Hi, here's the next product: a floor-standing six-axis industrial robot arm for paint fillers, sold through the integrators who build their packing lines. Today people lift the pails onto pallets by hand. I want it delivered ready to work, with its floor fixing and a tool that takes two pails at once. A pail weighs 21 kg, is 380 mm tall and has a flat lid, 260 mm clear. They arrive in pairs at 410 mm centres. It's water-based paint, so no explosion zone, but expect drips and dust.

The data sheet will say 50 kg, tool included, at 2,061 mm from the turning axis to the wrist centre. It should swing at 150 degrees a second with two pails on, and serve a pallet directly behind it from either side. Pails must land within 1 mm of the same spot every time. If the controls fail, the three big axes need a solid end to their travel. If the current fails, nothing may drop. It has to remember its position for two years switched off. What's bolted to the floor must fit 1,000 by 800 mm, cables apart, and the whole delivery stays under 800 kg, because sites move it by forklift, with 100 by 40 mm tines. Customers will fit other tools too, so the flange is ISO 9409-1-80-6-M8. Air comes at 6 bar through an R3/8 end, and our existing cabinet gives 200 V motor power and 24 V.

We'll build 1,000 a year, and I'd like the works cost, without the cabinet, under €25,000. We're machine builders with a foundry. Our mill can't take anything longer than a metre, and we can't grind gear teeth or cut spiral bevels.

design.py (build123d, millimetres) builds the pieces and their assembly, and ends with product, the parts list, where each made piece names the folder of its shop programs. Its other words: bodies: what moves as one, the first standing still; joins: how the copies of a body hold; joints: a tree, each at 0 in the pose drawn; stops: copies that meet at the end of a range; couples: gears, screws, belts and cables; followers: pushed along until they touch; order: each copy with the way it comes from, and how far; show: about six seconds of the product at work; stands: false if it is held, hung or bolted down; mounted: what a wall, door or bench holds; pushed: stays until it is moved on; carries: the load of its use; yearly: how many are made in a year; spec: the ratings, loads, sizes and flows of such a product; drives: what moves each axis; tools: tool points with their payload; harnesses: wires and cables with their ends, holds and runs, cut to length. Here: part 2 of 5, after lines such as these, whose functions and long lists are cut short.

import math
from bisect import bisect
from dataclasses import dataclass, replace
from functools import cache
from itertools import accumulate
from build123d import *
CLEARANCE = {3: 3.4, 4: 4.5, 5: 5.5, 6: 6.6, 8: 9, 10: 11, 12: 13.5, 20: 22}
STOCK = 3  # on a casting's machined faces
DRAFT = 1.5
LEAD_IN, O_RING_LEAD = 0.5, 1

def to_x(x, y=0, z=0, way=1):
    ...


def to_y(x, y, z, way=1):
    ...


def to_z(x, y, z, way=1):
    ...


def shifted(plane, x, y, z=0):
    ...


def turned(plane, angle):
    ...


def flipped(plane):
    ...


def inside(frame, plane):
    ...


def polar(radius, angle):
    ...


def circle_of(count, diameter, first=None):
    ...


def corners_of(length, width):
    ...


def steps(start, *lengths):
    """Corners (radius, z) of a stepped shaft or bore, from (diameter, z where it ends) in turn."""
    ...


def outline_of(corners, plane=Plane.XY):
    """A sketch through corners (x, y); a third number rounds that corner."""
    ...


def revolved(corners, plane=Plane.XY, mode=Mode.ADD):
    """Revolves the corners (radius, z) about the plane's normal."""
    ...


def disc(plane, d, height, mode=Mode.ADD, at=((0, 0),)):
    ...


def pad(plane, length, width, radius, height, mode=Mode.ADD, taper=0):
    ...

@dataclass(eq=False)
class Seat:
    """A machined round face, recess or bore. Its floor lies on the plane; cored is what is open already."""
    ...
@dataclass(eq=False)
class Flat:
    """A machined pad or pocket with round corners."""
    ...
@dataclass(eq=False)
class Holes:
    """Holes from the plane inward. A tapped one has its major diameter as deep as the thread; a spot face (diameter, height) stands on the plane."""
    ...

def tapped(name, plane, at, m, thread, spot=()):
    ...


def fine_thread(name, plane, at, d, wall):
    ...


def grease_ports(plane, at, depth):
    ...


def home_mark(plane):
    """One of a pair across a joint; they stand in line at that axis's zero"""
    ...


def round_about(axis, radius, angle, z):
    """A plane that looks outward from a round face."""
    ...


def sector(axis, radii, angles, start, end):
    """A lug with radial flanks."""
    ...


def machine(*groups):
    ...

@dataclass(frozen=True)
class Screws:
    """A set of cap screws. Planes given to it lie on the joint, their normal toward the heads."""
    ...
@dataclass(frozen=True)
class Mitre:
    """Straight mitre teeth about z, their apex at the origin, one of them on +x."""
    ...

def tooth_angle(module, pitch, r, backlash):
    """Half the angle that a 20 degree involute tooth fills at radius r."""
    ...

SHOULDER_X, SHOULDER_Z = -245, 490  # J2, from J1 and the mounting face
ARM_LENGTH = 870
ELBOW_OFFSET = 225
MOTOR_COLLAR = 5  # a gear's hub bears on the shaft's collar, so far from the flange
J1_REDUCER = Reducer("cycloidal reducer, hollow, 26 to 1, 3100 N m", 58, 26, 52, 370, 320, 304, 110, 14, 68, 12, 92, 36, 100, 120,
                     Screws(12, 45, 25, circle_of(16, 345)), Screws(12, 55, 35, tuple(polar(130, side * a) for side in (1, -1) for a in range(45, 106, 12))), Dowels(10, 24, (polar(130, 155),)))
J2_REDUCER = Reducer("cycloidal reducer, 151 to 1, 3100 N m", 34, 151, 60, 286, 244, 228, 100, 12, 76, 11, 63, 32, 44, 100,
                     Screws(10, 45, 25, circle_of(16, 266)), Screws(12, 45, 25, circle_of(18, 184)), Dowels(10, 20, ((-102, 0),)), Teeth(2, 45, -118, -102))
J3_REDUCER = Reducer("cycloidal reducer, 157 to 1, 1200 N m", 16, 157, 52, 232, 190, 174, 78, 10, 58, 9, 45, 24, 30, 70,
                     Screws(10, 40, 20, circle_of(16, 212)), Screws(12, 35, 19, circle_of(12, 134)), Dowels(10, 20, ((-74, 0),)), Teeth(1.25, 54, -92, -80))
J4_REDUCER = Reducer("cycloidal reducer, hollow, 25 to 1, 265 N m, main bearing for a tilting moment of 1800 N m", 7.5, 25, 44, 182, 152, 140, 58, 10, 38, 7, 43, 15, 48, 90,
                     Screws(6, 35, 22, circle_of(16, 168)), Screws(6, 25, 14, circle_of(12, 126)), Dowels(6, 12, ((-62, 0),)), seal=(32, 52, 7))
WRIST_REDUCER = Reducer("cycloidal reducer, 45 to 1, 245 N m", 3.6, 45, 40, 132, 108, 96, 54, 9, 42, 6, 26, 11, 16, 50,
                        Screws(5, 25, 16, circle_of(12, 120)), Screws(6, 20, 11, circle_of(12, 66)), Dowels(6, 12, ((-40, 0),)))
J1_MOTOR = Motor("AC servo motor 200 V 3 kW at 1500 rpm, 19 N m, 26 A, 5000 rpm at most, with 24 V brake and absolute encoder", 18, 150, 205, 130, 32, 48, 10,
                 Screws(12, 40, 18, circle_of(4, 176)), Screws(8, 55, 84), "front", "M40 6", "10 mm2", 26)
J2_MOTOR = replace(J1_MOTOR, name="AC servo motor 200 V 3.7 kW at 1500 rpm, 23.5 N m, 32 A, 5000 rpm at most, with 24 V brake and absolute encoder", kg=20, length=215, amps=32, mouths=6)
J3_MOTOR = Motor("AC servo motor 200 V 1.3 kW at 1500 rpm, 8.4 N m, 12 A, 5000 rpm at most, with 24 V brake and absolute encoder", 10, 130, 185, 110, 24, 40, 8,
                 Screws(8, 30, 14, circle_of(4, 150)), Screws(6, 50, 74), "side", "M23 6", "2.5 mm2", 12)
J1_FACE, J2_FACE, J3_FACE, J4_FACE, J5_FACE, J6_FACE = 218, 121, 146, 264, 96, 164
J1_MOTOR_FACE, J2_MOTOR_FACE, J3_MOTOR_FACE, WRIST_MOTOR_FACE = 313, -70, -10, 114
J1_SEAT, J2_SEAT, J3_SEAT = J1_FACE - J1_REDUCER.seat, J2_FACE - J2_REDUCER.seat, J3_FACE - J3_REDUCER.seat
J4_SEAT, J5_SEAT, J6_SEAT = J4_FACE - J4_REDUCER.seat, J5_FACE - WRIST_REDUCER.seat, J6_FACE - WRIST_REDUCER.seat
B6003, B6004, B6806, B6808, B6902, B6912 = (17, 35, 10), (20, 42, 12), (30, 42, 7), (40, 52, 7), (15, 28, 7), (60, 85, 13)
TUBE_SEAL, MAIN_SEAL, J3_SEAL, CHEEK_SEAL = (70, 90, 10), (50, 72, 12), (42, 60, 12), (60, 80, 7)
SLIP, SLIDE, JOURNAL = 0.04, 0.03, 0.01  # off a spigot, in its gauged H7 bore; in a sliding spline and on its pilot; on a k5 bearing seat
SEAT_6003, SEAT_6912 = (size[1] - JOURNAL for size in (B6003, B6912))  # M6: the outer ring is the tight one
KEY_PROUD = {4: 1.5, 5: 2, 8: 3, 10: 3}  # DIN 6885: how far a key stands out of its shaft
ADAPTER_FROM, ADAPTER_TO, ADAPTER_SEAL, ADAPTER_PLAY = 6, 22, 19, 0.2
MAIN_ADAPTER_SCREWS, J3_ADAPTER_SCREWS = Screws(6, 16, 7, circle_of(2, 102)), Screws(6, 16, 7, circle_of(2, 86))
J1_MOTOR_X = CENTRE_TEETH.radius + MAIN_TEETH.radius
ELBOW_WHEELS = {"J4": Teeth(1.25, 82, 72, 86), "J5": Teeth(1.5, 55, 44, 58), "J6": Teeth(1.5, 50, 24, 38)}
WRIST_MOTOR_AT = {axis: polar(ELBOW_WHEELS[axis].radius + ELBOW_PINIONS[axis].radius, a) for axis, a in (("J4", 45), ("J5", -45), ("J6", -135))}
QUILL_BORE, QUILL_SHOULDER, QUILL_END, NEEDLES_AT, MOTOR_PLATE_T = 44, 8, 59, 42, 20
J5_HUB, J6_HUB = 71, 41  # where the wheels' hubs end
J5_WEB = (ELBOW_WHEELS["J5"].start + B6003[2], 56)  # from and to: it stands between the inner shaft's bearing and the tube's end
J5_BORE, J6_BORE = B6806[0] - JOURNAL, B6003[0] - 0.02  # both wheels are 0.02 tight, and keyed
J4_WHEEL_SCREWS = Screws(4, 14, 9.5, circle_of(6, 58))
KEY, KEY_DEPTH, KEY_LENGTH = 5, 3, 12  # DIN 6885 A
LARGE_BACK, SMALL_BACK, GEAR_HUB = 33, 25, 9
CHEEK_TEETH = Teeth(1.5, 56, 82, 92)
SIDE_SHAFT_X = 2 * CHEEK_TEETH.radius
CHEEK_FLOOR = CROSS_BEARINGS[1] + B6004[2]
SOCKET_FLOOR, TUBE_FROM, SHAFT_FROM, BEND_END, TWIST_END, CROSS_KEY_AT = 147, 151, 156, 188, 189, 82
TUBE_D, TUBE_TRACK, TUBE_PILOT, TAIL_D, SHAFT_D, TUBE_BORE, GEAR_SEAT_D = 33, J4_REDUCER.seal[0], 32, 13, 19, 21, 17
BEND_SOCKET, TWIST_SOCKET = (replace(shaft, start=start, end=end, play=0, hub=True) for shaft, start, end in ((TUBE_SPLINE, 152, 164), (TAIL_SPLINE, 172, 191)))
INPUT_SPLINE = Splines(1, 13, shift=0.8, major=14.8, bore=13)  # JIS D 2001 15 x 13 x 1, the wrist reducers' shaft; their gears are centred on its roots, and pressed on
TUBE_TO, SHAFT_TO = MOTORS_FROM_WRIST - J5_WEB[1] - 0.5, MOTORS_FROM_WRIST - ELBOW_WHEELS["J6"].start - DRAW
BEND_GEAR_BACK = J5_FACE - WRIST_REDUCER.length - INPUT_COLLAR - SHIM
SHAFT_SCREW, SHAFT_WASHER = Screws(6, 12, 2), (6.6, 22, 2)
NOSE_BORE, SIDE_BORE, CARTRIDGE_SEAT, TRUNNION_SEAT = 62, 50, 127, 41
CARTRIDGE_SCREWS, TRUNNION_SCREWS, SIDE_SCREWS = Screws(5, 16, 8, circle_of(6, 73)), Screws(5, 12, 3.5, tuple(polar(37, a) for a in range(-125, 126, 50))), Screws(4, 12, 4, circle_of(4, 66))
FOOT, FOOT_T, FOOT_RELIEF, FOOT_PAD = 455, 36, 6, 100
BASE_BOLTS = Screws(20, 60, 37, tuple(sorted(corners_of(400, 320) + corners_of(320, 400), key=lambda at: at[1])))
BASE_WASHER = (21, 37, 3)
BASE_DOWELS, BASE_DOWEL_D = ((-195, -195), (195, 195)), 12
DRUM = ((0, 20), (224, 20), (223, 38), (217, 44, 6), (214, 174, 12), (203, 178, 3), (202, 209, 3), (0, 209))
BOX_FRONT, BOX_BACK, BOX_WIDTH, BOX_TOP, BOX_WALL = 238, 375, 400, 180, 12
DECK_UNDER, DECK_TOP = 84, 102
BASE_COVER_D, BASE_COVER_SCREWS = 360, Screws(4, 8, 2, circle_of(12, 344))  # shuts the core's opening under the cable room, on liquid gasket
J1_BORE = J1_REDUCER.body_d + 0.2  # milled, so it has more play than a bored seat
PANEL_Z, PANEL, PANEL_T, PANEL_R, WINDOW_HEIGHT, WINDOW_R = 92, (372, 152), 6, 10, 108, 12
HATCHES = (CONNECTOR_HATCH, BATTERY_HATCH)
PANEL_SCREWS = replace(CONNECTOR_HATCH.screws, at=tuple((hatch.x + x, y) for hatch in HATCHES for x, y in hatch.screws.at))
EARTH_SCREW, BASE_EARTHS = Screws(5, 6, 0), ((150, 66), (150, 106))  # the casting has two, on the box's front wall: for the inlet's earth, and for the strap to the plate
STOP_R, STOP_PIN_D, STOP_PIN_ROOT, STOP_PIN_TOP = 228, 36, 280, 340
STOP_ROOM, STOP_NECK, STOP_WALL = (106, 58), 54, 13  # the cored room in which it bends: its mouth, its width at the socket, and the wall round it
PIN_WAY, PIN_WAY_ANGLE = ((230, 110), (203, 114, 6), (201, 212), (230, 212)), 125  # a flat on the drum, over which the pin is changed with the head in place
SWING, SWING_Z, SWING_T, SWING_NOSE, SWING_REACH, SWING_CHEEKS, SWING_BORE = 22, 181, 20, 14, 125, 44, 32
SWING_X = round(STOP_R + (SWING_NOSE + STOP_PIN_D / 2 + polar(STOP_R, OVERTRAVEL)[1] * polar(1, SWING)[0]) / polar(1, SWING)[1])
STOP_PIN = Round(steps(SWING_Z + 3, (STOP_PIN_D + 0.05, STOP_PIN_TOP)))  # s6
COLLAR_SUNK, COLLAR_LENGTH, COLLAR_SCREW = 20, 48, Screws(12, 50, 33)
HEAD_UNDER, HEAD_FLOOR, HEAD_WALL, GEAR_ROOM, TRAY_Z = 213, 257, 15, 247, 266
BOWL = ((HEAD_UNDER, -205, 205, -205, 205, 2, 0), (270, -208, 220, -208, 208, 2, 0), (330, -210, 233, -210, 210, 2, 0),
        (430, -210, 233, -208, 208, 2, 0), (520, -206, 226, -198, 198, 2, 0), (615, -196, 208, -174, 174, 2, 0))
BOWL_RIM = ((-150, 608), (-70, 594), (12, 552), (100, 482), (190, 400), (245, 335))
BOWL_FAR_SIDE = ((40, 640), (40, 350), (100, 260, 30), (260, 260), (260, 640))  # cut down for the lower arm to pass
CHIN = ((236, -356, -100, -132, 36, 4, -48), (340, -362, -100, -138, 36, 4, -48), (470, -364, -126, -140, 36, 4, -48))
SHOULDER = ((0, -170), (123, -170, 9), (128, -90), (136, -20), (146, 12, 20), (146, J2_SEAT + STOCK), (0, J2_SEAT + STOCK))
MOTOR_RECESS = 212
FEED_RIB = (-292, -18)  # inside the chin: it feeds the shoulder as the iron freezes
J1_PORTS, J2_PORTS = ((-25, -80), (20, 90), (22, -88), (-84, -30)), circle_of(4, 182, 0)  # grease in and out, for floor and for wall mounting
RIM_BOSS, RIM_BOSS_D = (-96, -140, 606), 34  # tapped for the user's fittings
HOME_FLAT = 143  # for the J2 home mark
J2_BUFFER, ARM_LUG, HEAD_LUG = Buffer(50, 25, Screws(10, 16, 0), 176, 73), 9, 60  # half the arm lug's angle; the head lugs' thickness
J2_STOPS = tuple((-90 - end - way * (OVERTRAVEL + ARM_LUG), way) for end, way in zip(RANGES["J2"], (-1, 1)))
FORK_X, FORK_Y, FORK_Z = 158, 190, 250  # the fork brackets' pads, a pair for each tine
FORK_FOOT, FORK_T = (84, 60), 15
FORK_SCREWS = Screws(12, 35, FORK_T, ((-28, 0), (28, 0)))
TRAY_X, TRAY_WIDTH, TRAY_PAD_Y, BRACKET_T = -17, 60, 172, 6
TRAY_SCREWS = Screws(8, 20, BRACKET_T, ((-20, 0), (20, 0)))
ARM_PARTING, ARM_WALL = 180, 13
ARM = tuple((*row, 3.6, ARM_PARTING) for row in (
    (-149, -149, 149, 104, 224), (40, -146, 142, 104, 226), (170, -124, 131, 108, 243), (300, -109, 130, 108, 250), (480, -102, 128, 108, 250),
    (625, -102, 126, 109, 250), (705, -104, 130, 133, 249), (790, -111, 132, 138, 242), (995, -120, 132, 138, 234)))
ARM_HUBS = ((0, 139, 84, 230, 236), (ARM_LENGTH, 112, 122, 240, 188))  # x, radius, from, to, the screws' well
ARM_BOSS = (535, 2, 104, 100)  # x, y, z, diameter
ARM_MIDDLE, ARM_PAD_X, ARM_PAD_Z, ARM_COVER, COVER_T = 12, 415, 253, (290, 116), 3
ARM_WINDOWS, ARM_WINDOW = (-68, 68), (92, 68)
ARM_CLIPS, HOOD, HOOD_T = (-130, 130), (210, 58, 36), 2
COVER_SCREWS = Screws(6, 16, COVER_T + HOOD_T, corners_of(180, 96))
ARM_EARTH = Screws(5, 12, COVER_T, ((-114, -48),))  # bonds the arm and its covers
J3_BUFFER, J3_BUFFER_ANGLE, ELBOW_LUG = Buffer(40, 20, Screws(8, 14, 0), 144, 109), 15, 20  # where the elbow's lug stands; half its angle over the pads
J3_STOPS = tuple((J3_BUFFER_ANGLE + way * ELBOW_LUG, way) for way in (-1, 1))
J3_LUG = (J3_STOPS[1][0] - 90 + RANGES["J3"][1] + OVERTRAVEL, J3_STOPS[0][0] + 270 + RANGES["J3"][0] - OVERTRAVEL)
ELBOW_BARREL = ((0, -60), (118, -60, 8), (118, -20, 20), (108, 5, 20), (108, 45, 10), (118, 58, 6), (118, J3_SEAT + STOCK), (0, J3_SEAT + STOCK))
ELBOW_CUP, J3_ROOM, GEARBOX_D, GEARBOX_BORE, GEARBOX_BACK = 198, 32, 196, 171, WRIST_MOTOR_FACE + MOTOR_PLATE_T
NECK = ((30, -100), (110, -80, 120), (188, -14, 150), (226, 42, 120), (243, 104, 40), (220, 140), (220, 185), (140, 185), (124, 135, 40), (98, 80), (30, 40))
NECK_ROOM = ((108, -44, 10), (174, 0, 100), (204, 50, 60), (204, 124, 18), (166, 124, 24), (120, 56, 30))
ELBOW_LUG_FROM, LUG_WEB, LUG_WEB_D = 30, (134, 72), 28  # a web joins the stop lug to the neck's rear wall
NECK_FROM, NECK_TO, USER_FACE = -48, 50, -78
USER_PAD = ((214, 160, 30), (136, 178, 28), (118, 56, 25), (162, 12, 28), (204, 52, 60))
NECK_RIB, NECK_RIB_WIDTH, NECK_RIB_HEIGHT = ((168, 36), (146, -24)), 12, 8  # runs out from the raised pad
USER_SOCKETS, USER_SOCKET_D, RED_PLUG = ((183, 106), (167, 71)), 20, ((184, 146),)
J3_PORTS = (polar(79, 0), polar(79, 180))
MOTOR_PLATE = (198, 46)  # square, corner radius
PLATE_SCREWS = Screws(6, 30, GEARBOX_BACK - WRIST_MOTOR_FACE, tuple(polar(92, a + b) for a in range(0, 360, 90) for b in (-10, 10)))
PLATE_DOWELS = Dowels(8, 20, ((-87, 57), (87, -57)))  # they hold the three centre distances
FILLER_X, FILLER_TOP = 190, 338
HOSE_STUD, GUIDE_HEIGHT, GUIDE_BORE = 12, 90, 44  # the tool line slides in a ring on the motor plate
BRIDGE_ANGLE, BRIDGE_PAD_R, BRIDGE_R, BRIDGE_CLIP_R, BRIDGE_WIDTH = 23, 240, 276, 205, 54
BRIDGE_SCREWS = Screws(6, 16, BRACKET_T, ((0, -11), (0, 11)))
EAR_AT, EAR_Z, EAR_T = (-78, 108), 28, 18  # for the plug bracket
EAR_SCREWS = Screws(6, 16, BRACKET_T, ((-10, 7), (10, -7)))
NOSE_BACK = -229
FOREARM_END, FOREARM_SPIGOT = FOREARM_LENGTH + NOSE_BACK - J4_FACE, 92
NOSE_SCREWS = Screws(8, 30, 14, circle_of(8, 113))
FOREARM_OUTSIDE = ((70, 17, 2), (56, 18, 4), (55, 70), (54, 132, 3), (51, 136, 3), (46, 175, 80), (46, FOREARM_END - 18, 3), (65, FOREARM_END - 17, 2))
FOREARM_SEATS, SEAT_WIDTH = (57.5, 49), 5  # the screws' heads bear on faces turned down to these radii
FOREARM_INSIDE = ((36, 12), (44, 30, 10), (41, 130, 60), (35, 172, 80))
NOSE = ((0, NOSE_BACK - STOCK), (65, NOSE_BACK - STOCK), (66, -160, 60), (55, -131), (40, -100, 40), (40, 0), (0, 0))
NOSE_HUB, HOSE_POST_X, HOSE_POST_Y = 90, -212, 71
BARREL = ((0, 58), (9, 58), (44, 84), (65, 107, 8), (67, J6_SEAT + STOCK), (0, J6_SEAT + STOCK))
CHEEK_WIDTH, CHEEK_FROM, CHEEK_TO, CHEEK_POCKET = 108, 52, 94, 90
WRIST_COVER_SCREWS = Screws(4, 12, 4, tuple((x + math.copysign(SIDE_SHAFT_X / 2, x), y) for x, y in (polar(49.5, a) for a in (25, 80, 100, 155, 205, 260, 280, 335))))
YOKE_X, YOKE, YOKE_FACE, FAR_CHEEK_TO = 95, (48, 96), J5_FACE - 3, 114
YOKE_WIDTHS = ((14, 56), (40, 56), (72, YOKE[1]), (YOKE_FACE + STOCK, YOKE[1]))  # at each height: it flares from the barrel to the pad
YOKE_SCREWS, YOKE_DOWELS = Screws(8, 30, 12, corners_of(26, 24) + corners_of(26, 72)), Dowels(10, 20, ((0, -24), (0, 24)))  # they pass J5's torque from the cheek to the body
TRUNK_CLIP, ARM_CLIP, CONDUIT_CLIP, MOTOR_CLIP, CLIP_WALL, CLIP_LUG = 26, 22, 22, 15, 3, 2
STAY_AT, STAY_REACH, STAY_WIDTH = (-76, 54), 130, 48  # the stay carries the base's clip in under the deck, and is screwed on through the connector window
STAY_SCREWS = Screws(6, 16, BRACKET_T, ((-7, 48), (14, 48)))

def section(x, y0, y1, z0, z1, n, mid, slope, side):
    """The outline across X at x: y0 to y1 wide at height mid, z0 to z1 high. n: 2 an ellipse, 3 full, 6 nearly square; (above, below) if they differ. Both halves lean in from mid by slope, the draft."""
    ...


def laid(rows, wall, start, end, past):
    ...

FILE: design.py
def body(rows, wall=0.0, start=None, end=None, side=0, past=1.0, draft=1.5, at=Plane.XY):
    """A smooth solid along X through rows (x, y0, y1, z0, z1, n, mid); n and mid may be left off; mid = z0 (a flat bottom) is for solid bodies with square or dome ends only.
    start, end: (depth, "dome", "y", "z" or "flat") closes that end inside the first or last x, round or with an edge radius, and the next row lies further in than depth; None cuts it square and leaves it open.
    With wall: the room inside, which runs past an open end. side: 1 or -1 gives only what lies above or below mid; a room then reaches 1 past it, so that a half shell is the one less the other. at: where X, Y and Z lie."""
    rows = [(*r[:6], r[6] - side * bool(wall)) for r in laid(rows, wall, start, end, past)]
    near = [(rows[max(k - 1, 0)], rows[min(k + 1, len(rows) - 1)]) for k in range(len(rows))]
    steep = [min(math.hypot(1, max(abs(b[1] - a[1]), abs(b[2] - a[2])) / (b[0] - a[0])), 4) for a, b in near]
    return Solid.make_loft([at * section(*r, math.tan(math.radians(draft)) * s, side) for r, s in zip(rows, steep)])


# ---------------------------------------------------------------- castings: each is its skin less its cored rooms, then machined


def clip_screw_at(d):
    return d / 2 + CLIP_WALL + 6


STAY_FRAME, SWING_FACE = to_y(BOX_FRONT + BOX_WALL + 2, *STAY_AT, -1), to_z(SWING_X, 0, SWING_Z)
FOOT_PADS = corners_of(FOOT - FOOT_PAD - 4, FOOT - FOOT_PAD - 4)
PANEL_FACE, BASE_EARTH_SEATS = to_x(BOX_BACK, 0, PANEL_Z), [to_x(BOX_FRONT + BOX_WALL + 2, *at) for at in BASE_EARTHS]
BASE_COVER_SEAT = to_z(0, 0, FOOT_RELIEF + BASE_COVER_SCREWS.grip, -1)
BASE_CUTS = {
    "datum": [Holes("locating holes", to_z(0, 0, FOOT_T), BASE_DOWELS, BASE_DOWEL_D, FOOT_T, reamed=True)],
    "under": [*(Flat("foot pad", to_z(x, y, 0, -1), FOOT_PAD + 4, FOOT_PAD + 4) for x, y in FOOT_PADS),
              Seat("cover seat", BASE_COVER_SEAT, BASE_COVER_D + 2, STOCK, 320), BASE_COVER_SCREWS.tapped("cover screws", BASE_COVER_SEAT, 12)],
    "top": [Seat("reducer flange", to_z(0, 0, J1_SEAT), J1_REDUCER.flange_d + 4, STOCK + 1, J1_REDUCER.body_d - 2 * STOCK),
            Seat("reducer bore", to_z(0, 0, 126), J1_BORE, J1_SEAT - 126, J1_REDUCER.body_d - 2 * STOCK, True, O_RING_LEAD),
            Seat("seal seat", to_z(0, 0, DECK_TOP - 11), TUBE_SEAL[1], 11, 76, True),
            J1_REDUCER.case_screws.tapped("reducer screws", to_z(0, 0, J1_SEAT)),
            Holes("bolt holes", to_z(0, 0, BASE_BOLTS.grip - BASE_WASHER[2]), BASE_BOLTS.at, CLEARANCE[20], FOOT_T - 10, spot=(40, 4))],
    "stop": [Flat("way for the swinging stop", shifted(SWING_FACE, -19, 0), 112, 2 * SWING_CHEEKS, SWING_T + 2),
             Seat("collar seat", SWING_FACE.offset(-COLLAR_SUNK), SWING_BORE, COLLAR_SUNK, fit=True), COLLAR_SCREW.tapped("collar screw", SWING_FACE.offset(-COLLAR_SUNK), 17)],
    "jig": [Holes("bolt holes, through", to_z(0, 0, FOOT_T), BASE_BOLTS.at, CLEARANCE[20], FOOT_T + 1),
            PANEL_SCREWS.tapped("plate screws", PANEL_FACE), *(EARTH_SCREW.tapped("earth screw", seat) for seat in BASE_EARTH_SEATS),
            STAY_SCREWS.tapped("stay screws", inside(STAY_FRAME, to_x(0))), home_mark(to_y(0, DRUM[-2][0], 200)), grease_ports(to_y(0, 221, 116), ((0, 0),), 62)]}


@cache
def base_skin():
    with BuildPart() as skin:
        middle = (BOX_FRONT + BOX_BACK + 20) / 2
        pad(to_z(middle, 0, FOOT_RELIEF), BOX_BACK + 20 - BOX_FRONT, BOX_WIDTH + 6, 14, BOX_TOP - FOOT_RELIEF, taper=1)
        fillet(skin.edges().group_by(Axis.Z)[-1], 7)
        pad(to_z(200, 0, FOOT_RELIEF), 140, 270, 12, BOX_TOP - 22, taper=DRAFT)  # neck between drum and box
        pad(to_z(230, 0, FOOT_RELIEF), 80, BOX_WIDTH, 8, FOOT_T - FOOT_RELIEF - 2, taper=DRAFT)
        pad(to_z(0, 0, FOOT_RELIEF), FOOT, FOOT, 16, FOOT_T - FOOT_RELIEF, taper=DRAFT)
        revolved(DRUM, Plane.XY.rotated((0, 0, 10)))
        extrude(outline_of(PIN_WAY, Plane.XZ.rotated((0, 0, PIN_WAY_ANGLE))), 90, both=True, mode=Mode.SUBTRACT)
        for x, y in FOOT_PADS:
            pad(to_z(x, y, FOOT_RELIEF, -1), FOOT_PAD, FOOT_PAD, 15, FOOT_RELIEF + STOCK, taper=3)
        pad(to_z(0, 210, FOOT_T - 2), 36, 26, 6, 100, taper=DRAFT)  # rib for the grease outlet
        pad(shifted(SWING_FACE, -14, 0, -5), 92, 2 * SWING_CHEEKS - 2, 10, 5 + STOCK, taper=DRAFT)
        for side in (1, -1):  # cheeks of the swinging stop
            pad(shifted(SWING_FACE, -33, side * (SWING_CHEEKS + 12), -5), 64, 30, 5, SWING_T + 6, taper=DRAFT)
    return skin.part


@cache
def base_rooms():
    """The reducer's well, and the cable room under it that opens into the connector box."""
    with BuildPart() as rooms:
        bore = J1_REDUCER.body_d / 2
        revolved([(0, -30), (160, -30), (160, FOOT_RELIEF + 8), (198, 30, 10), (198, 96, 8), (180, 96, 4), (174, DECK_UNDER, 4), (38, DECK_UNDER), (38, DECK_TOP), (bore + 3, DECK_TOP, 4),
                  (bore + 3, 126), (bore - STOCK, 130), (bore - STOCK, J1_SEAT + STOCK), (189, J1_SEAT + STOCK), (190, 209), (188, 240), (0, 240)], Plane.XY.rotated((0, 0, 90)))
        disc(to_z(0, 0, FOOT_RELIEF + 2), 50, 92, Mode.SUBTRACT, circle_of(4, 396))  # ribs from the foot pads up to the reducer's seat
        pad(to_x(140, 0, 48), 220, 64, 12, 130)
        with BuildPart():  # the neck is hollow up to its roof
            pad(to_x(150, 0, 90), 226, 120, 12, 110)
            disc(turned(Plane.XY, 180), 410, BOX_TOP, Mode.SUBTRACT)
        with BuildPart() as box:
            pad(to_x(BOX_FRONT + BOX_WALL + 2, 0, PANEL_Z), BOX_WIDTH - 2 * BOX_WALL, BOX_TOP - FOOT_RELIEF - 2 * BOX_WALL + 2, 10, BOX_BACK - BOX_FRONT - BOX_WALL - 22)
            fillet(box.edges().group_by(Axis.X)[-1], 5)
            disc(flipped(SWING_FACE), 52, COLLAR_SUNK + 17, Mode.SUBTRACT)
        for hatch in HATCHES:
            pad(shifted(PANEL_FACE, hatch.x, 0, -30), hatch.window, WINDOW_HEIGHT, WINDOW_R, 31)
        pad(PANEL_FACE, BOX_WIDTH + 20, BOX_TOP + 10, 4, 40)
    return rooms.part


def dowel_reliefs():
    for x, y in BASE_DOWELS:
        revolved([(0, -4), (13, -4), (11, 5.5), (0, 5.5)], to_z(x, y, 0), Mode.SUBTRACT)


@cache
def base_casting():
    with BuildPart() as casting:
        add(base_skin())
        add(base_rooms(), mode=Mode.SUBTRACT)
        dowel_reliefs()
    return casting.part


def make_base():
    with BuildPart() as base:
        add(base_casting())
        machine(*BASE_CUTS.values())
    return base.part


def motor_seat(face, motor, adapter_screws, passage):
    """Pad, pilot bore and holes for a main motor and its seal adapter; face looks toward the motor."""
    floor = face.offset(-ADAPTER_TO)
    return [Flat("motor pad", face, motor.frame + 4, motor.frame + 4, cored=motor.pilot - 2 * STOCK),
            Seat("adapter seat", floor, motor.pilot - 3 * STOCK, STOCK, passage), Seat("motor pilot", floor, motor.pilot, ADAPTER_TO, motor.pilot - 2 * STOCK, True),
            motor.screws.tapped("motor screws", face), adapter_screws.tapped("adapter screws", floor)]


def motor_core(face, motor, passage, depth):
    revolved([(0, -depth), *steps(-depth, (passage, STOCK - ADAPTER_TO), (motor.pilot - 2 * STOCK, STOCK + 1)), (0, STOCK + 1)], face, Mode.SUBTRACT)


def reducer_seat(face, reducer, rim_d, rim_depth=STOCK + 1, cored=None):
    """Bolting face, spigot bore and tapped holes for a reducer's case."""
    depth, raw = reducer.back - reducer.seat + 1, reducer.body_d - 2 * STOCK
    ledge = [Seat("ledge", face.offset(-depth), raw - STOCK, STOCK, cored)] if cored else []
    return [Seat("reducer flange", face, rim_d, rim_depth, raw), *ledge, Seat("reducer bore", face.offset(-depth), reducer.body_d, depth, raw, True, O_RING_LEAD),
            reducer.case_screws.tapped("reducer screws", face)]


def on_j2(y, way=1):
    return to_y(SHOULDER_X, y, SHOULDER_Z, way)


FORK_PADS = {side: [turned(to_y(x, way * FORK_Y, FORK_Z, way), 90 + 90 * way) for x in (-FORK_X, FORK_X)] for side, way in (("near", -1), ("far", 1))}
FORK_CUTS = {side: [cut for face in faces for cut in (Flat("bracket pad", face, FORK_FOOT[0] + 8, FORK_FOOT[1] + 8), FORK_SCREWS.tapped("bracket screws", face))] for side, faces in FORK_PADS.items()}
J2_PAD_SEATS = [J2_BUFFER.seat(on_j2(0), *stop) for stop in J2_STOPS]
TRAY_PAD = to_z(TRAY_X, TRAY_PAD_Y, TRAY_Z)
J1_MOTOR_PAD, J2_MOTOR_PAD = to_z(J1_MOTOR_X, 0, J1_MOTOR_FACE), on_j2(J2_MOTOR_FACE, -1)
J1_PORT_FACE, J2_PORT_FACE = to_z(0, 0, HEAD_FLOOR + 5), J2_MOTOR_PAD.offset(-6)
HEAD_CUTS = {
    "datum": [grease_ports(J1_PORT_FACE, J1_PORTS, 18), grease_ports(J2_PORT_FACE, J2_PORTS, 42)],
    "under": [Seat("carrier pilot", to_z(0, 0, J1_FACE, -1), J1_REDUCER.out_d, J1_FACE - HEAD_UNDER, 216, True),
              Seat("tube shoulder", to_z(0, 0, GEAR_ROOM - 1, -1), 92, STOCK, 64),
              Seat("tube bore", to_z(0, 0, TRAY_Z, -1), TUBE_SEAL[0], TRAY_Z - GEAR_ROOM + 1, 64, True),
              J1_REDUCER.dowel.holes(to_z(0, 0, J1_FACE), -1)],
    "stop": [Seat("stop pin", to_z(-STOP_R, 0, STOP_PIN_TOP, -1), STOP_PIN_D, STOP_PIN_TOP - STOP_PIN_ROOT, fit=True)],
    "top": [*motor_seat(J1_MOTOR_PAD, J1_MOTOR, MAIN_ADAPTER_SCREWS, 56), J1_REDUCER.out_screws.clear("carrier screws", to_z(0, 0, J1_FACE), 8),
            Flat("tray pad", TRAY_PAD, TRAY_WIDTH + 4, 36), TRAY_SCREWS.tapped("tray screws", TRAY_PAD)],
    "far": reducer_seat(on_j2(J2_SEAT), J2_REDUCER, 298, cored=224), "far pads": FORK_CUTS["far"],
    "near": [*motor_seat(J2_MOTOR_PAD, J2_MOTOR, MAIN_ADAPTER_SCREWS, 56), *FORK_CUTS["near"]],
    "jig": [*(J2_BUFFER.stud.tapped("stop pad", seat) for seat in J2_PAD_SEATS), home_mark(to_y(0, BOWL[0][4], HEAD_UNDER + 9)), home_mark(to_z(SHOULDER_X, 36, SHOULDER_Z + HOME_FLAT)),
            tapped("rim boss", to_z(*RIM_BOSS), ((0, 0),), 10, 16)]}


def stop_room(wall=0):
    """The oval funnel round the stop pin."""
    with BuildPart(mode=Mode.PRIVATE) as room:
        with BuildSketch(to_z(-STOP_R, 0, HEAD_UNDER)):
            SlotOverall(STOP_ROOM[0] + 2 * wall, STOP_ROOM[1] + 2 * wall, rotation=90)
        with BuildSketch(to_z(-STOP_R, 0, STOP_PIN_ROOT)):
            SlotOverall(STOP_NECK + 2 * wall + 4, STOP_NECK + 2 * wall, rotation=90)
        loft()
        if wall:
            extrude(room.faces().sort_by(Axis.Z)[-1], STOP_PIN_TOP - STOP_PIN_ROOT + 2 * wall)
    return room.part


@cache
def head_casting():
    upright = Plane((0, 0, 0), x_dir=(0, 0, 1), z_dir=(0, 1, 0))
    with BuildPart() as casting:
        add(body(BOWL, draft=0, at=upright))
        with BuildSketch(Plane.XZ):  # the rim sweeps down from the shoulder to the back
            with BuildLine():
                Spline(*BOWL_RIM)
                Polyline(BOWL_RIM[-1], (BOWL_RIM[-1][0], 650), (-260, 650), (-260, 590), BOWL_RIM[0])
            make_face()
        extrude(amount=260, both=True, mode=Mode.SUBTRACT)
        extrude(outline_of(BOWL_FAR_SIDE, Plane.YZ), 260, both=True, mode=Mode.SUBTRACT)
        add(body(CHIN, start=(48, "flat"), draft=0, at=upright))
        for face in (*FORK_PADS["near"], *FORK_PADS["far"]):
            pad(flipped(face.offset(STOCK)), *FORK_FOOT, 10, 135)
        add(body([(HEAD_FLOOR, *BOWL[1][1:]), *BOWL[2:]], HEAD_WALL, past=0, draft=0, at=upright), mode=Mode.SUBTRACT)
        add(body([(246, *CHIN[0][1:]), *CHIN[1:]], HEAD_WALL, start=(48, "flat"), past=-20, draft=0, at=upright), mode=Mode.SUBTRACT)
        revolved(SHOULDER, turned(on_j2(0), -90))
        disc(to_z(*FEED_RIB, CHIN[0][0] + 9), 56, 150)
        disc(to_z(SHOULDER_X, 0, SHOULDER_Z + HOME_FLAT), 150, 10, Mode.SUBTRACT)
        for angle, way in J2_STOPS:  # each lug, and its root on the shoulder
            lug = shifted(turned(on_j2(-14), angle), J2_BUFFER.radius, -way * (J2_BUFFER.height + HEAD_LUG / 2))
            pad(lug, J2_BUFFER.d + 4, HEAD_LUG, 4, J2_BUFFER.z + J2_BUFFER.d / 2 + 14)
            pad(shifted(lug, -27, 0), J2_BUFFER.d + 58, HEAD_LUG, 4, J2_SEAT + 12)
        add(stop_room(STOP_WALL))
        pad(to_z(FEED_RIB[0] + 20, 2, HEAD_FLOOR), 96, 44, 22, 120)  # a web joins the pin's boss, the feeding rib and the wall
        add(stop_room(), mode=Mode.SUBTRACT)
        revolved([(0, -60), (5, -60), (RIM_BOSS_D / 2, -26, 10), (RIM_BOSS_D / 2, 0, 2), (0, 0)], to_z(*RIM_BOSS))
        revolved([(0, -215), (MOTOR_RECESS / 2 + 2, -215), (MOTOR_RECESS / 2, J2_MOTOR_FACE + 6, 3), (0, J2_MOTOR_FACE + 6)], turned(on_j2(0), -90), Mode.SUBTRACT)
        revolved([(0, -28), (112, -28, 8), (113, 3), (J2_REDUCER.body_d / 2 - STOCK, 3), (J2_REDUCER.body_d / 2 - STOCK, 60), (0, 60)], on_j2(0), Mode.SUBTRACT)
        pad(J2_MOTOR_PAD.offset(-8), J2_MOTOR.frame, J2_MOTOR.frame, 14, 8 + STOCK)
        motor_core(J2_MOTOR_PAD, J2_MOTOR, 56, 50)
        pad(to_z(SHOULDER_X + 10, -98, 345), 84, 44, 22, 60, Mode.SUBTRACT)  # way for the J2 motor's leads
        pad(to_z(J1_MOTOR_X, 0, HEAD_FLOOR - 2), J1_MOTOR.frame, J1_MOTOR.frame, 14, J1_MOTOR_FACE + STOCK - HEAD_FLOOR + 2)
        pad(TRAY_PAD.offset(-12), TRAY_WIDTH - 4, 28, 8, 12 + STOCK)
        disc(J1_PORT_FACE.offset(-8), 24, 8, at=J1_PORTS)
        disc(to_z(0, 0, HEAD_FLOOR - 2), 94, TRAY_Z - HEAD_FLOOR)
        revolved([(0, 200), (110, 200), (108, GEAR_ROOM, 3), (44, GEAR_ROOM), (43, GEAR_ROOM - 3), (32, GEAR_ROOM - 3), (32, 280), (0, 280)], turned(Plane.XY, 90), Mode.SUBTRACT)
        motor_core(J1_MOTOR_PAD, J1_MOTOR, 56, 105)
    return casting.part


def make_turning_head():
    with BuildPart() as head:
        add(head_casting())
        machine(*HEAD_CUTS.values())
    return head.part


ARM_PAD = to_z(ARM_PAD_X, ARM_MIDDLE, ARM_PAD_Z)
ARM_JOINTS = ((J2_REDUCER, to_z(0, 0, J2_FACE)), (J3_REDUCER, to_z(ARM_LENGTH, 0, J3_FACE)))
ARM_PORTS = [joint.offset(reducer.out_screws.grip - 5) for reducer, joint in ARM_JOINTS]
ARM_LUGS = ((Plane.XY, J2_BUFFER, (-ARM_LUG, ARM_LUG), J2_SEAT + 5, 118), (to_z(ARM_LENGTH, 0, 0), J3_BUFFER, J3_LUG, J3_SEAT + 5, 148))  # axis, pad, flanks, from, to
ARM_CLIP_SCREWS = Screws(6, 16, COVER_T + CLIP_LUG, tuple((x, clip_screw_at(ARM_CLIP)) for x in ARM_CLIPS))
ARM_CUTS = {
    "datum": [grease_ports(face, ((0, 0),), 24) for face in ARM_PORTS],
    "pilots": [Seat("carrier pilot", flipped(joint), reducer.out_d, 6, reducer.out_d - 102, True) for reducer, joint in ARM_JOINTS],
    "outside": [*(Seat("screw seat", joint.offset(reducer.out_screws.grip), hub[4] - 20, 3) for (reducer, joint), hub in zip(ARM_JOINTS, ARM_HUBS)),
                Flat("cover pad", ARM_PAD, ARM_COVER[0] + 8, ARM_COVER[1] + 8)],
    "jig": [*(reducer.out_screws.clear("carrier screws", joint) for reducer, joint in ARM_JOINTS), COVER_SCREWS.tapped("cover screws", ARM_PAD), ARM_CLIP_SCREWS.tapped("clip screws", ARM_PAD),
            *(reducer.dowel.holes(joint, -1) for reducer, joint in ARM_JOINTS), ARM_EARTH.tapped("earth screw", ARM_PAD),
            home_mark(to_z(J2_BUFFER.radius - 15, 0, ARM_LUGS[0][3], -1)), home_mark(to_y(ARM_LENGTH, ARM_HUBS[1][1], 131))]}


@cache
def arm_skin():
    with BuildPart() as skin:
        add(body(ARM, start=(149, "z"), end=(125, "z")))
        for (x, r, start, end, well), (reducer, joint) in zip(ARM_HUBS, ARM_JOINTS):
            axis, face = turned(to_z(x, 0, 0), 180 * bool(x)), joint.origin.Z
            revolved([(0, start), (r, start, 4), (r + 3, ARM_PARTING), (r + 1, end, 7), (0, end)], axis)
            floor = face + reducer.out_screws.grip + 2
            revolved([(0, floor - 7), (14, floor - 7, 3), (18, floor), (well / 2, floor, 8), (well / 2 + 4, 270), (0, 270)], axis, Mode.SUBTRACT)
            skirt, pilot, relief = reducer.body_d / 2 + 3, reducer.out_d / 2 - STOCK, reducer.out_d / 2 - 48
            revolved([(0, 70), (skirt + 2, 70), (skirt, face - 6, 2), (pilot, face - 6), (pilot - 1, face - STOCK), (relief, face - STOCK), (relief - 4, face + 2, 3), (0, face + 2)], axis, Mode.SUBTRACT)
        x, y, z, d = ARM_BOSS
        revolved([(0, z), (d / 2, z, 3), (d / 2 + 4, z + 14), (0, z + 14)], to_z(x, y, 0))
        pad(ARM_PAD.offset(-22), ARM_COVER[0] + 2, ARM_COVER[1] + 2, 14, 22 + STOCK, taper=2)
        for axis, buffer, *sizes in ARM_LUGS:
            sector(axis, (buffer.radius - buffer.d / 2, buffer.radius + buffer.d / 2), *sizes)
    return skin.part


def arm_windows():
    for x in ARM_WINDOWS:
        pad(shifted(ARM_PAD, x, 0, -30), *ARM_WINDOW, 20, 70, taper=DRAFT)


@cache
def arm_room():
    """The hollow between the hubs; the core's prints leave two windows."""
    with BuildPart() as room:
        add(body([(70, -142, 139, 105, 229, 3.6, ARM_PARTING), *ARM[2:-1]], ARM_WALL))
        for x, r, *_ in ARM_HUBS:
            disc(turned(to_z(x, 0, 80), 180 * (not x)), 2 * r - 6, 200, Mode.SUBTRACT)
        pad(to_z(J2_BUFFER.radius - 10, 0, 100), 110, 100, 20, 30, Mode.SUBTRACT)  # the wall is thicker behind the J2 lug
        pad(ARM_PAD.offset(-21), *ARM_COVER, 14, 30, Mode.SUBTRACT)
        arm_windows()
    return room.part


def make_lower_arm():
    with BuildPart() as arm:
        add(arm_skin())
        add(arm_room(), mode=Mode.SUBTRACT)
        machine(*ARM_CUTS.values())
    return arm.part


def on_j4(x, way=1):
    return to_x(x, ELBOW_OFFSET, 0, way)


J3_MOTOR_PAD = to_z(0, 0, J3_MOTOR_FACE, -1)
J3_PORT_FACE = J3_MOTOR_PAD.offset(-6)
J3_PAD_SEATS = [J3_BUFFER.seat(Plane.XY, *stop) for stop in J3_STOPS]
BRIDGE_PAD = shifted(turned(to_z(0, 0, NECK_TO + 3), BRIDGE_ANGLE), BRIDGE_PAD_R, 0)
EAR = to_z(*EAR_AT, EAR_Z, -1)
USER_PLANES = [to_z(x, y, USER_FACE, -1) for x, y in USER_SOCKETS]
GEARBOX_PORTS = [to_z(*RED_PLUG[0], USER_FACE, -1), to_y(FILLER_X, FILLER_TOP, 0)]

ELBOW_CUTS = {
    "datum": [grease_ports(J3_PORT_FACE, J3_PORTS, 40)],
    "far": [*reducer_seat(to_z(0, 0, J3_SEAT), J3_REDUCER, 240, cored=172),
            Seat("bridge pad", BRIDGE_PAD, 50, STOCK + 1), BRIDGE_SCREWS.tapped("bridge screws", BRIDGE_PAD)],
    "near": [*motor_seat(J3_MOTOR_PAD, J3_MOTOR, J3_ADAPTER_SCREWS, 48), *(fine_thread("user socket", face, ((0, 0),), USER_SOCKET_D, 8) for face in USER_PLANES)],
    "front": reducer_seat(on_j4(J4_SEAT), J4_REDUCER, GEARBOX_D + 4, 8),
    "back": [Flat("motor plate face", on_j4(GEARBOX_BACK, -1), MOTOR_PLATE[0] + 2, MOTOR_PLATE[0] + 2, 16, MOTOR_PLATE[1], 160), PLATE_SCREWS.tapped("plate screws", on_j4(GEARBOX_BACK, -1)),
             PLATE_DOWELS.holes(on_j4(GEARBOX_BACK), -1)],
    "jig": [EAR_SCREWS.tapped("bracket screws", EAR, EAR_T), grease_ports(GEARBOX_PORTS[0], ((0, 0),), 62), grease_ports(GEARBOX_PORTS[1], ((0, 0),), 32),
            *(J3_BUFFER.stud.tapped("stop pad", seat) for seat in J3_PAD_SEATS), home_mark(to_x(-ELBOW_BARREL[-2][0], 0, J3_SEAT - 8, -1)), home_mark(round_about(on_j4(0), GEARBOX_D / 2, 0, J4_SEAT - 8))]}


@cache
def elbow_casting():
    with BuildPart() as casting:
        extrude(outline_of(NECK, Plane.XY.offset(NECK_FROM)), NECK_TO - NECK_FROM, dir=(0, 0, 1))
        fillet(casting.edges().group_by(Axis.Z)[0], 12)
        with BuildPart() as raised:
            extrude(outline_of(USER_PAD, Plane.XY.offset(USER_FACE)), 60, dir=(0, 0, 1))
            fillet(raised.edges().group_by(Axis.Z)[0], 9)
        with BuildPart() as rib:
            with BuildSketch(Plane.XY.offset(NECK_FROM - NECK_RIB_HEIGHT)):
                SlotCenterPoint((Vector(NECK_RIB[0]) + Vector(NECK_RIB[1])) / 2, NECK_RIB[0], NECK_RIB_WIDTH)
            extrude(amount=NECK_RIB_HEIGHT + 4)
            fillet(rib.edges().group_by(Axis.Z)[0], 4)
        extrude(outline_of(NECK_ROOM, Plane.XY.offset(NECK_FROM + 12)), 100, dir=(0, 0, 1), mode=Mode.SUBTRACT)
        with BuildSketch(Plane.XY.offset(USER_FACE + 8)):  # room behind the user sockets
            SlotCenterPoint((Vector(USER_SOCKETS[0]) + Vector(USER_SOCKETS[1])) / 2, USER_SOCKETS[0], 38)
        extrude(amount=50, mode=Mode.SUBTRACT)
        pad(turned(BRIDGE_PAD, 90).offset(-92), 42, 20, 10, 92 + STOCK)
        revolved(ELBOW_BARREL, turned(Plane.XY, 200))
        near, far = ([tuple(seat.from_local_coords((way * J3_BUFFER.d / 2, 0)))[:2] for seat in J3_PAD_SEATS] for way in (-1, 1))
        root = [polar(92, angle) for angle, _ in J3_STOPS]
        extrude(outline_of((near[0], *((*at, 2) for at in far), near[1]), Plane.XY.offset(ELBOW_LUG_FROM)), J3_BUFFER.z + J3_BUFFER.d / 2 - ELBOW_LUG_FROM, dir=(0, 0, 1))  # the stop lug, and its root on the barrel
        extrude(outline_of((root[0], *near, root[1]), Plane.XY.offset(ELBOW_LUG_FROM)), J3_SEAT - 2 - ELBOW_LUG_FROM, dir=(0, 0, 1))
        disc(to_z(*LUG_WEB, ELBOW_LUG_FROM), LUG_WEB_D, NECK_TO - ELBOW_LUG_FROM)
        pad(shifted(turned(flipped(EAR), math.degrees(math.atan2(EAR_AT[1], EAR_AT[0]))), -14, 0), 50, 38, 10, EAR_T)
        r = GEARBOX_D / 2
        revolved([(0, 140), (r, 140), (r, 168, 3), (r + 4, 172, 3), (r + 4, 180, 3), (r - 2, 186, 4), (r - 2, 202, 4), (r, 206, 3), (r, J4_SEAT + STOCK), (0, J4_SEAT + STOCK)], turned(on_j4(0), 60))
        pad(on_j4(GEARBOX_BACK - STOCK), MOTOR_PLATE[0], MOTOR_PLATE[0], MOTOR_PLATE[1], 22)
        revolved([(0, -24), (16, -24), (13, 0, 2), (0, 0)], GEARBOX_PORTS[1])
        revolved([(0, 125), (GEARBOX_BORE / 2, 125), (GEARBOX_BORE / 2, 205, 3), (J4_REDUCER.body_d / 2 - STOCK, 205), (J4_REDUCER.body_d / 2 - STOCK, 240), (0, 240)], on_j4(0), Mode.SUBTRACT)
        revolved([(0, 0), (24.5, 0), (24.5, QUILL_END + 7, 4), (0, QUILL_END + 7)], turned(shifted(on_j4(WRIST_MOTOR_FACE), *WRIST_MOTOR_AT["J4"]), 225), Mode.SUBTRACT)  # room round the quill
        revolved([(0, -90), (ELBOW_CUP / 2 + 2, -90), (ELBOW_CUP / 2 - 2, J3_MOTOR_FACE + 6, 5), (0, J3_MOTOR_FACE + 6)], mode=Mode.SUBTRACT)
        revolved([(0, J3_ROOM), (88, J3_ROOM, 3), (88, 54), (J3_REDUCER.body_d / 2 - STOCK, 54), (J3_REDUCER.body_d / 2 - STOCK, 100), (0, 100)], mode=Mode.SUBTRACT)
        pad(J3_MOTOR_PAD.offset(-8), J3_MOTOR.frame, J3_MOTOR.frame, 14, 8 + STOCK)
        motor_core(J3_MOTOR_PAD, J3_MOTOR, 48, 45)
    return casting.part


def make_elbow_casing():
    with BuildPart() as elbow:
        add(elbow_casting())
        machine(*ELBOW_CUTS.values())
    return elbow.part


FOREARM_ENDS = ((to_z(0, 0, 0, -1), J4_REDUCER.pilot - SLIP), (to_z(0, 0, FOREARM_END), FOREARM_SPIGOT - SLIP))  # each face and its spigot
SPIGOT_LENGTH = 3
FOREARM_HOLES = [J4_REDUCER.out_screws.clear("carrier screws", Plane.XY), NOSE_SCREWS.clear("wrist screws", to_z(0, 0, FOREARM_END, -1)),
                 J4_REDUCER.dowel.holes(Plane.XY, -1), home_mark(to_x(FOREARM_OUTSIDE[0][0], 0, 7))]


@cache
def forearm_skin():
    with BuildPart() as skin:
        revolved([(0, -14), (FOREARM_OUTSIDE[0][0], -STOCK), *FOREARM_OUTSIDE, (FOREARM_OUTSIDE[-1][0], FOREARM_END + STOCK), (0, FOREARM_END + 14)])
    return skin.part


@cache
def forearm_room():
    with BuildPart() as room:
        first, last = FOREARM_INSIDE[0][0], FOREARM_INSIDE[-1][0]
        revolved([(0, -58), (first, -50), *FOREARM_INSIDE, (last, FOREARM_END + 50), (0, FOREARM_END + 58)])
    return room.part


def make_forearm():
    with BuildPart() as forearm:
        add(forearm_skin())
        add(forearm_room(), mode=Mode.SUBTRACT)
        for (face, d), seat in zip(FOREARM_ENDS, FOREARM_SEATS):
            r, back = d / 2, -NOSE_SCREWS.grip
            revolved([(seat, back), (80, back), (80, back - SEAT_WIDTH), (seat, back - SEAT_WIDTH)], face, Mode.SUBTRACT)
            revolved([(0, SPIGOT_LENGTH), (r - LEAD_IN, SPIGOT_LENGTH), (r, SPIGOT_LENGTH - LEAD_IN), (r, 0), (80, 0), (80, 10), (0, 10)], face, Mode.SUBTRACT)
        machine(FOREARM_HOLES)
    return forearm.part


HOSE_POST = to_y(HOSE_POST_X, HOSE_POST_Y, 0)
NOSE_PORTS = [round_about(Plane.XY, NOSE_HUB / 2, angle, 0) for angle in (60, -60)]  # grease in and out for both mitre pairs and the J5 reducer
NOSE_CUTS = {
    "back": [Seat("forearm face", to_x(NOSE_BACK, way=-1), 136, STOCK + 1, 84), Seat("forearm pilot", to_x(NOSE_BACK + 5, way=-1), FOREARM_SPIGOT, 5, 84, True),
             Seat("cartridge flange", to_x(-CARTRIDGE_SEAT, way=-1), 87, STOCK + 1, NOSE_BORE - 2 * STOCK),
             NOSE_SCREWS.tapped("forearm screws", to_x(NOSE_BACK, way=-1))],
    "deep": [Seat("cartridge bore", to_x(-34, way=-1), NOSE_BORE, CARTRIDGE_SEAT - 34, NOSE_BORE - 2 * STOCK, True)],
    "far": reducer_seat(to_z(0, 0, J5_SEAT), WRIST_REDUCER, 138, cored=62),
    "near": [Seat("trunnion face", to_z(0, 0, -TRUNNION_SEAT, -1), NOSE_HUB + 4, STOCK + 1, NOSE_BORE - 2 * STOCK),
             Seat("trunnion bore", to_z(0, 0, -30, -1), NOSE_BORE, TRUNNION_SEAT - 30, NOSE_BORE - 2 * STOCK, True),
             TRUNNION_SCREWS.tapped("trunnion screws", to_z(0, 0, -TRUNNION_SEAT, -1))],
    "jig": [CARTRIDGE_SCREWS.tapped("cartridge screws", to_x(-CARTRIDGE_SEAT, way=-1)), tapped("hose clamp", HOSE_POST, ((0, 0),), 8, HOSE_STUD + 2),
            *(grease_ports(port, ((0, 0),), 16) for port in NOSE_PORTS), home_mark(to_y(0, 67, J5_SEAT - 7))]}


@cache
def nose_casting():
    with BuildPart() as casting:
        revolved(NOSE, turned(to_x(0), 180))
        hub, raw = NOSE_HUB / 2, NOSE_BORE / 2 - STOCK
        revolved([(0, -TRUNNION_SEAT - STOCK), (hub, -TRUNNION_SEAT - STOCK), (hub, 24, 6), (67, 37, 3), (67, J5_SEAT + STOCK), (0, J5_SEAT + STOCK)], turned(Plane.XY, 40))
        revolved([(0, -14), (16, -14), (13, 0, 1), (0, 0)], HOSE_POST)
        revolved([(0, -240), (44, -240), (44, -CARTRIDGE_SEAT - STOCK), (raw, -CARTRIDGE_SEAT - STOCK), (raw, -40), (31.5, -36), (31.5, -10), (0, -10)], to_x(0), Mode.SUBTRACT)
        revolved([(0, -50), (raw, -50), (raw, -33), (32.5, -32), (32.5, 44), (51, 44), (51, 60), (0, 60)], mode=Mode.SUBTRACT)
    return casting.part


def make_wrist_housing():
    with BuildPart() as nose:
        add(nose_casting())
        machine(*NOSE_CUTS.values())
    return nose.part


CHEEK_FACE, YOKE_PAD = to_z(SIDE_SHAFT_X / 2, 0, -CHEEK_TO, -1), to_z(YOKE_X, 0, YOKE_FACE)
# Grease in and out for the cheek gears, and for the last mitre pair with the J6 reducer
CHEEK_PORTS = [to_y(SIDE_SHAFT_X / 2, way * CHEEK_WIDTH / 2, -83, way) for way in (1, -1)]
BARREL_PORTS = [round_about(to_x(0), 63, angle, 97) for angle in (35, 145)]
WRIST_CUTS = {
    "near": [Flat("cover face", CHEEK_FACE, SIDE_SHAFT_X + CHEEK_WIDTH + 4, CHEEK_WIDTH + 4, radius=CHEEK_WIDTH / 2 + 2, cored=80),
             Flat("gear pocket", CHEEK_FACE.offset(CHEEK_FLOOR - CHEEK_TO), SIDE_SHAFT_X + CHEEK_POCKET, CHEEK_POCKET, CHEEK_TO - CHEEK_FLOOR, CHEEK_POCKET / 2),
             Seat("bearing seat", to_z(0, 0, B6912[2] - CHEEK_FLOOR, -1), SEAT_6912, B6912[2], 74, True),
             Seat("seal seat", to_z(0, 0, 1 - CHEEK_FROM, -1), CHEEK_SEAL[1], CHEEK_FLOOR - B6912[2] - CHEEK_FROM + 1, 74, True),
             Seat("cartridge bore", to_z(SIDE_SHAFT_X, 0, -25, -1), SIDE_BORE, CHEEK_FLOOR - 25, 46, True),
             SIDE_SCREWS.tapped("cartridge screws", to_z(SIDE_SHAFT_X, 0, -CHEEK_FLOOR, -1)), WRIST_COVER_SCREWS.tapped("cover screws", CHEEK_FACE)],
    "far": [Flat("cheek pad", YOKE_PAD, YOKE[0] + 8, YOKE[1] + 8), YOKE_SCREWS.tapped("cheek screws", YOKE_PAD), YOKE_DOWELS.holes(YOKE_PAD)],
    "front": reducer_seat(to_x(J6_SEAT), WRIST_REDUCER, 137, 18, 46),
    "jig": [*(grease_ports(port, ((0, 0),), 14) for port in CHEEK_PORTS), *(grease_ports(port, ((0, 0),), 42) for port in BARREL_PORTS), home_mark(to_y(J6_SEAT - 6, 66, 0))]}


@cache
def wrist_casting():
    with BuildPart() as casting:
        pad(flipped(CHEEK_FACE.offset(STOCK)), SIDE_SHAFT_X + CHEEK_WIDTH, CHEEK_WIDTH, CHEEK_WIDTH / 2, CHEEK_TO + STOCK - CHEEK_FROM)
        fillet(casting.edges().group_by(Axis.Z)[-1], 6)
        revolved(BARREL, to_x(0))
        revolved([(0, -56), (37, -56), (36, -40), (27.5, -16, 20), (27.5, 4, 10), (0, 4)], to_z(SIDE_SHAFT_X, 0, 0))
        for z, width in YOKE_WIDTHS:
            with BuildSketch(to_z(YOKE_X, 0, z)):
                RectangleRounded(YOKE[0], width, 10)
        loft(ruled=True)
        for port in BARREL_PORTS:
            revolved([(0, -24), (12, -24), (10, 0, 1), (0, 0)], port)
        revolved([(0, -100), (23, -100), (23, -2, 8), (0, -2)], to_z(SIDE_SHAFT_X, 0, 0), Mode.SUBTRACT)
        revolved([(0, 82), (24, 82, 6), (24, 112), (51, 112), (51, 140), (0, 140)], to_x(0), Mode.SUBTRACT)
        pad(to_x(98, 0, -32), 28, 38, 4, 15, Mode.SUBTRACT)  # window where the two bores would leave a feather edge
        raw = CHEEK_POCKET - 2 * STOCK
        pad(CHEEK_FACE.offset(CHEEK_FLOOR - CHEEK_TO + STOCK), SIDE_SHAFT_X + raw, raw, raw / 2, 30, Mode.SUBTRACT)
        disc(to_z(0, 0, -100), CHEEK_SEAL[1] - 2 * STOCK, 60, Mode.SUBTRACT)
    return casting.part


def make_wrist_body():
    with BuildPart() as wrist:
        add(wrist_casting())
        machine(*WRIST_CUTS.values())
    return wrist.part


FAR_CHEEK_CUTS = {
    "inside": [Flat("joint face", to_z(30, 0, YOKE_FACE, -1), 190, 130), Seat("carrier pilot", to_z(0, 0, J5_FACE, -1), WRIST_REDUCER.out_d, J5_FACE - YOKE_FACE, fit=True),
               YOKE_DOWELS.holes(YOKE_PAD, -1), WRIST_REDUCER.dowel.holes(to_z(0, 0, J5_FACE), -1)],
    "outside": [WRIST_REDUCER.out_screws.clear("carrier screws", to_z(0, 0, J5_FACE), 8), YOKE_SCREWS.clear("body screws", YOKE_PAD, 10)],
    "jig": [home_mark(to_y(0, 60, J5_FACE + 6))]}


@cache
def far_cheek_casting():
    with BuildPart() as casting:
        for z, less in ((YOKE_FACE - STOCK, 0), (FAR_CHEEK_TO, 1)):
            with BuildSketch(Plane.XY.offset(z)):
                r, half, end = 60 - less, YOKE[1] / 2 + 2 - less, YOKE_X + YOKE[0] / 2 + 1 - less
                with BuildLine():
                    ThreePointArc(polar(r, 75), (-r, 0), polar(r, -75))
                    FilletPolyline(polar(r, -75), (end, -half), (end, half), polar(r, 75), radius=10)
                make_face()
        loft()
        fillet(casting.edges().group_by(Axis.Z)[-1], 3)
        revolved([(0, FAR_CHEEK_TO - 9), (19, FAR_CHEEK_TO - 9, 4), (23, FAR_CHEEK_TO + 1), (0, FAR_CHEEK_TO + 1)], mode=Mode.SUBTRACT)
    return casting.part


def make_wrist_cheek():
    with BuildPart() as cheek:
        add(far_cheek_casting())
        machine(*FAR_CHEEK_CUTS.values())
    return cheek.part


WRIST_COVER_CUTS = {
    "inside": [Flat("joint face", to_z(0, 0, 0, -1), SIDE_SHAFT_X + CHEEK_WIDTH + 4, CHEEK_WIDTH + 4, radius=CHEEK_WIDTH / 2 + 2, cored=70)],
    "outside": [replace(WRIST_COVER_SCREWS.clear("screws", Plane.XY), spot=(10, 8))]}


def wrist_cover_room():
    with BuildPart() as room:
        for way in (1, -1):
            pad(to_z(0, 0, -STOCK, way), SIDE_SHAFT_X + 78, 78, 39, STOCK + 7, taper=12)
        fillet(room.edges().group_by(Axis.Z)[-1], 3)
    return room.part


@cache
def wrist_cover_casting():
    with BuildPart() as casting:
        pad(to_z(0, 0, 0), SIDE_SHAFT_X + 89, 89, 44.5, 12, taper=8)
        fillet(casting.edges().group_by(Axis.Z)[-1], 5)
        pad(to_z(0, 0, -STOCK), SIDE_SHAFT_X + CHEEK_WIDTH, CHEEK_WIDTH, CHEEK_WIDTH / 2, STOCK + 5, taper=2)
        add(wrist_cover_room(), mode=Mode.SUBTRACT)
    return casting.part


def make_wrist_cover():
    with BuildPart() as cover:
        add(wrist_cover_casting())
        machine(*WRIST_COVER_CUTS.values())
    return cover.part


# ---------------------------------------------------------------- gears, shafts and other turned pieces


@dataclass(frozen=True)
class Keyway:
    """A broached keyway on +x of a bore."""
    bore: float
    width: int
    start: float
    end: float

    @property
    def top(self):
        return self.bore / 2 + KEY_PROUD[self.width] + 0.3

    def cut(self):
        with Locations((0, 0, self.start)):
            Box(self.top, self.width, self.end - self.start, align=(Align.MIN, Align.CENTER, Align.MIN), mode=Mode.SUBTRACT)


def motor_keyway(motor):
    return Keyway(motor.shaft_d, motor.key, MOTOR_COLLAR, motor.shaft - 2)


def key_seat(d, z, length=KEY_LENGTH):
    return Flat("key seat", Plane((d / 2 - KEY_DEPTH, 0, z), x_dir=(0, 0, 1), z_dir=(1, 0, 0)), length, KEY, KEY_DEPTH, KEY / 2)


def gear_outline(teeth):
    root, base, tip = teeth.root_d / 2, teeth.radius * math.cos(math.radians(20)), teeth.tip_d / 2
    foot, step, edges = max(root, base), 360 / teeth.count, []
    radii = [foot + (tip - foot) * share for share in (0, 0.15, 0.4, 0.7, 1)]
    thinning = teeth.backlash - 2 * teeth.shift * teeth.module * math.tan(math.radians(20))
    halves = [math.degrees(tooth_angle(teeth.module, teeth.radius, r, thinning)) for r in radii]
    for middle in (k * step for k in range(teeth.count)):
        for side in (-1, 1):
            flank = [Vector(polar(r, middle + side * half)) for r, half in zip(radii, halves)]
            edges.append(Edge.make_spline(flank))
            if base > root:
                edges.append(Edge.make_line(polar(root, middle + side * halves[0]), flank[0]))
        edges.append(Edge.make_three_point_arc(*(polar(tip, middle + a) for a in (-halves[-1], 0, halves[-1]))))
        edges.append(Edge.make_three_point_arc(*(polar(root, middle + a) for a in (halves[0], step / 2, step - halves[0]))))
    return Wire.combine(edges)[0]


def toothed(teeth, mode=Mode.ADD):
    extrude(Pos(0, 0, teeth.start) * Face(gear_outline(teeth)), teeth.end - teeth.start, dir=(0, 0, 1), mode=mode)


def spur_teeth(teeth):
    """Cuts the gaps into a blank."""
    waste = Face(Wire.make_circle(teeth.tip_d / 2 + 2), [gear_outline(teeth)])
    extrude(Pos(0, 0, teeth.start) * waste, teeth.end - teeth.start, dir=(0, 0, 1), mode=Mode.SUBTRACT)


def mitre_teeth(mitre):
    sections = []
    for share in (0.55, 1.1):
        left, right = ([Vector(mitre.corner(share, height)[0], side * share * across, mitre.corner(share, height)[1]) for across, height in mitre.flank(13)] for side in (1, -1))
        sections.append(Wire([Edge.make_spline(left), Edge.make_line(left[-1], right[-1]), Edge.make_spline(right[::-1]), Edge.make_line(right[0], left[0])]))
    with PolarLocations(0, mitre.count, 180 / mitre.count):
        add(Solid.make_loft(sections, ruled=True), mode=Mode.SUBTRACT)


def turned_piece(shape, *cuts, teeth=None):
    with BuildPart() as piece:
        revolved(shape.corners(), turned(Plane.XY, 180))
        if teeth:
            mitre_teeth(teeth) if isinstance(teeth, Mitre) else spur_teeth(teeth)
        machine(cuts)
    return piece.part


WHEEL_KEYWAYS = {"J5": Keyway(J5_BORE, KEY, J5_WEB[0], J5_HUB), "J6": Keyway(J6_BORE, KEY, ELBOW_WHEELS["J6"].start, J6_HUB)}
CHEEK_KEYWAY = Keyway(GEAR_SEAT_D, KEY, CHEEK_FLOOR, CHEEK_TEETH.end)
BEND_HUB, TWIST_HUB = (replace(INPUT_SPLINE, start=back - GEAR_HUB, end=back, hub=True) for back in (BEND_GEAR_BACK, SMALL_BACK))
ADAPTER_JOINT, J4_WHEEL_JOINT = to_z(0, 0, ADAPTER_TO, -1), to_z(0, 0, ELBOW_WHEELS["J4"].end, -1)
MAIN_ADAPTER_HOLES, J3_ADAPTER_HOLES = (screws.clear("screws", ADAPTER_JOINT, 9) for screws in (MAIN_ADAPTER_SCREWS, J3_ADAPTER_SCREWS))
J4_WHEEL_HOLES = J4_WHEEL_SCREWS.clear("screws", J4_WHEEL_JOINT, 4.5)
PULLER_HOLE = tapped("puller", to_z(0, 0, STOP_PIN.outer[0][1], -1), ((0, 0),), 12, 24)  # a bent stop pin is drawn by it
SHAFT_MOUTH = to_z(0, 0, SHAFT_FROM, -1)
SHAFT_HOLES = [Holes("socket, with room for the broach's chips", SHAFT_MOUTH, ((0, 0),), TWIST_SOCKET.bore, TWIST_SOCKET.end - SHAFT_FROM + 7),
               Holes("pilot", SHAFT_MOUTH, ((0, 0),), TAIL_D, TWIST_SOCKET.start - SHAFT_FROM + 1, reamed=True), SHAFT_SCREW.tapped("end screw", to_z(0, 0, SHAFT_TO))]
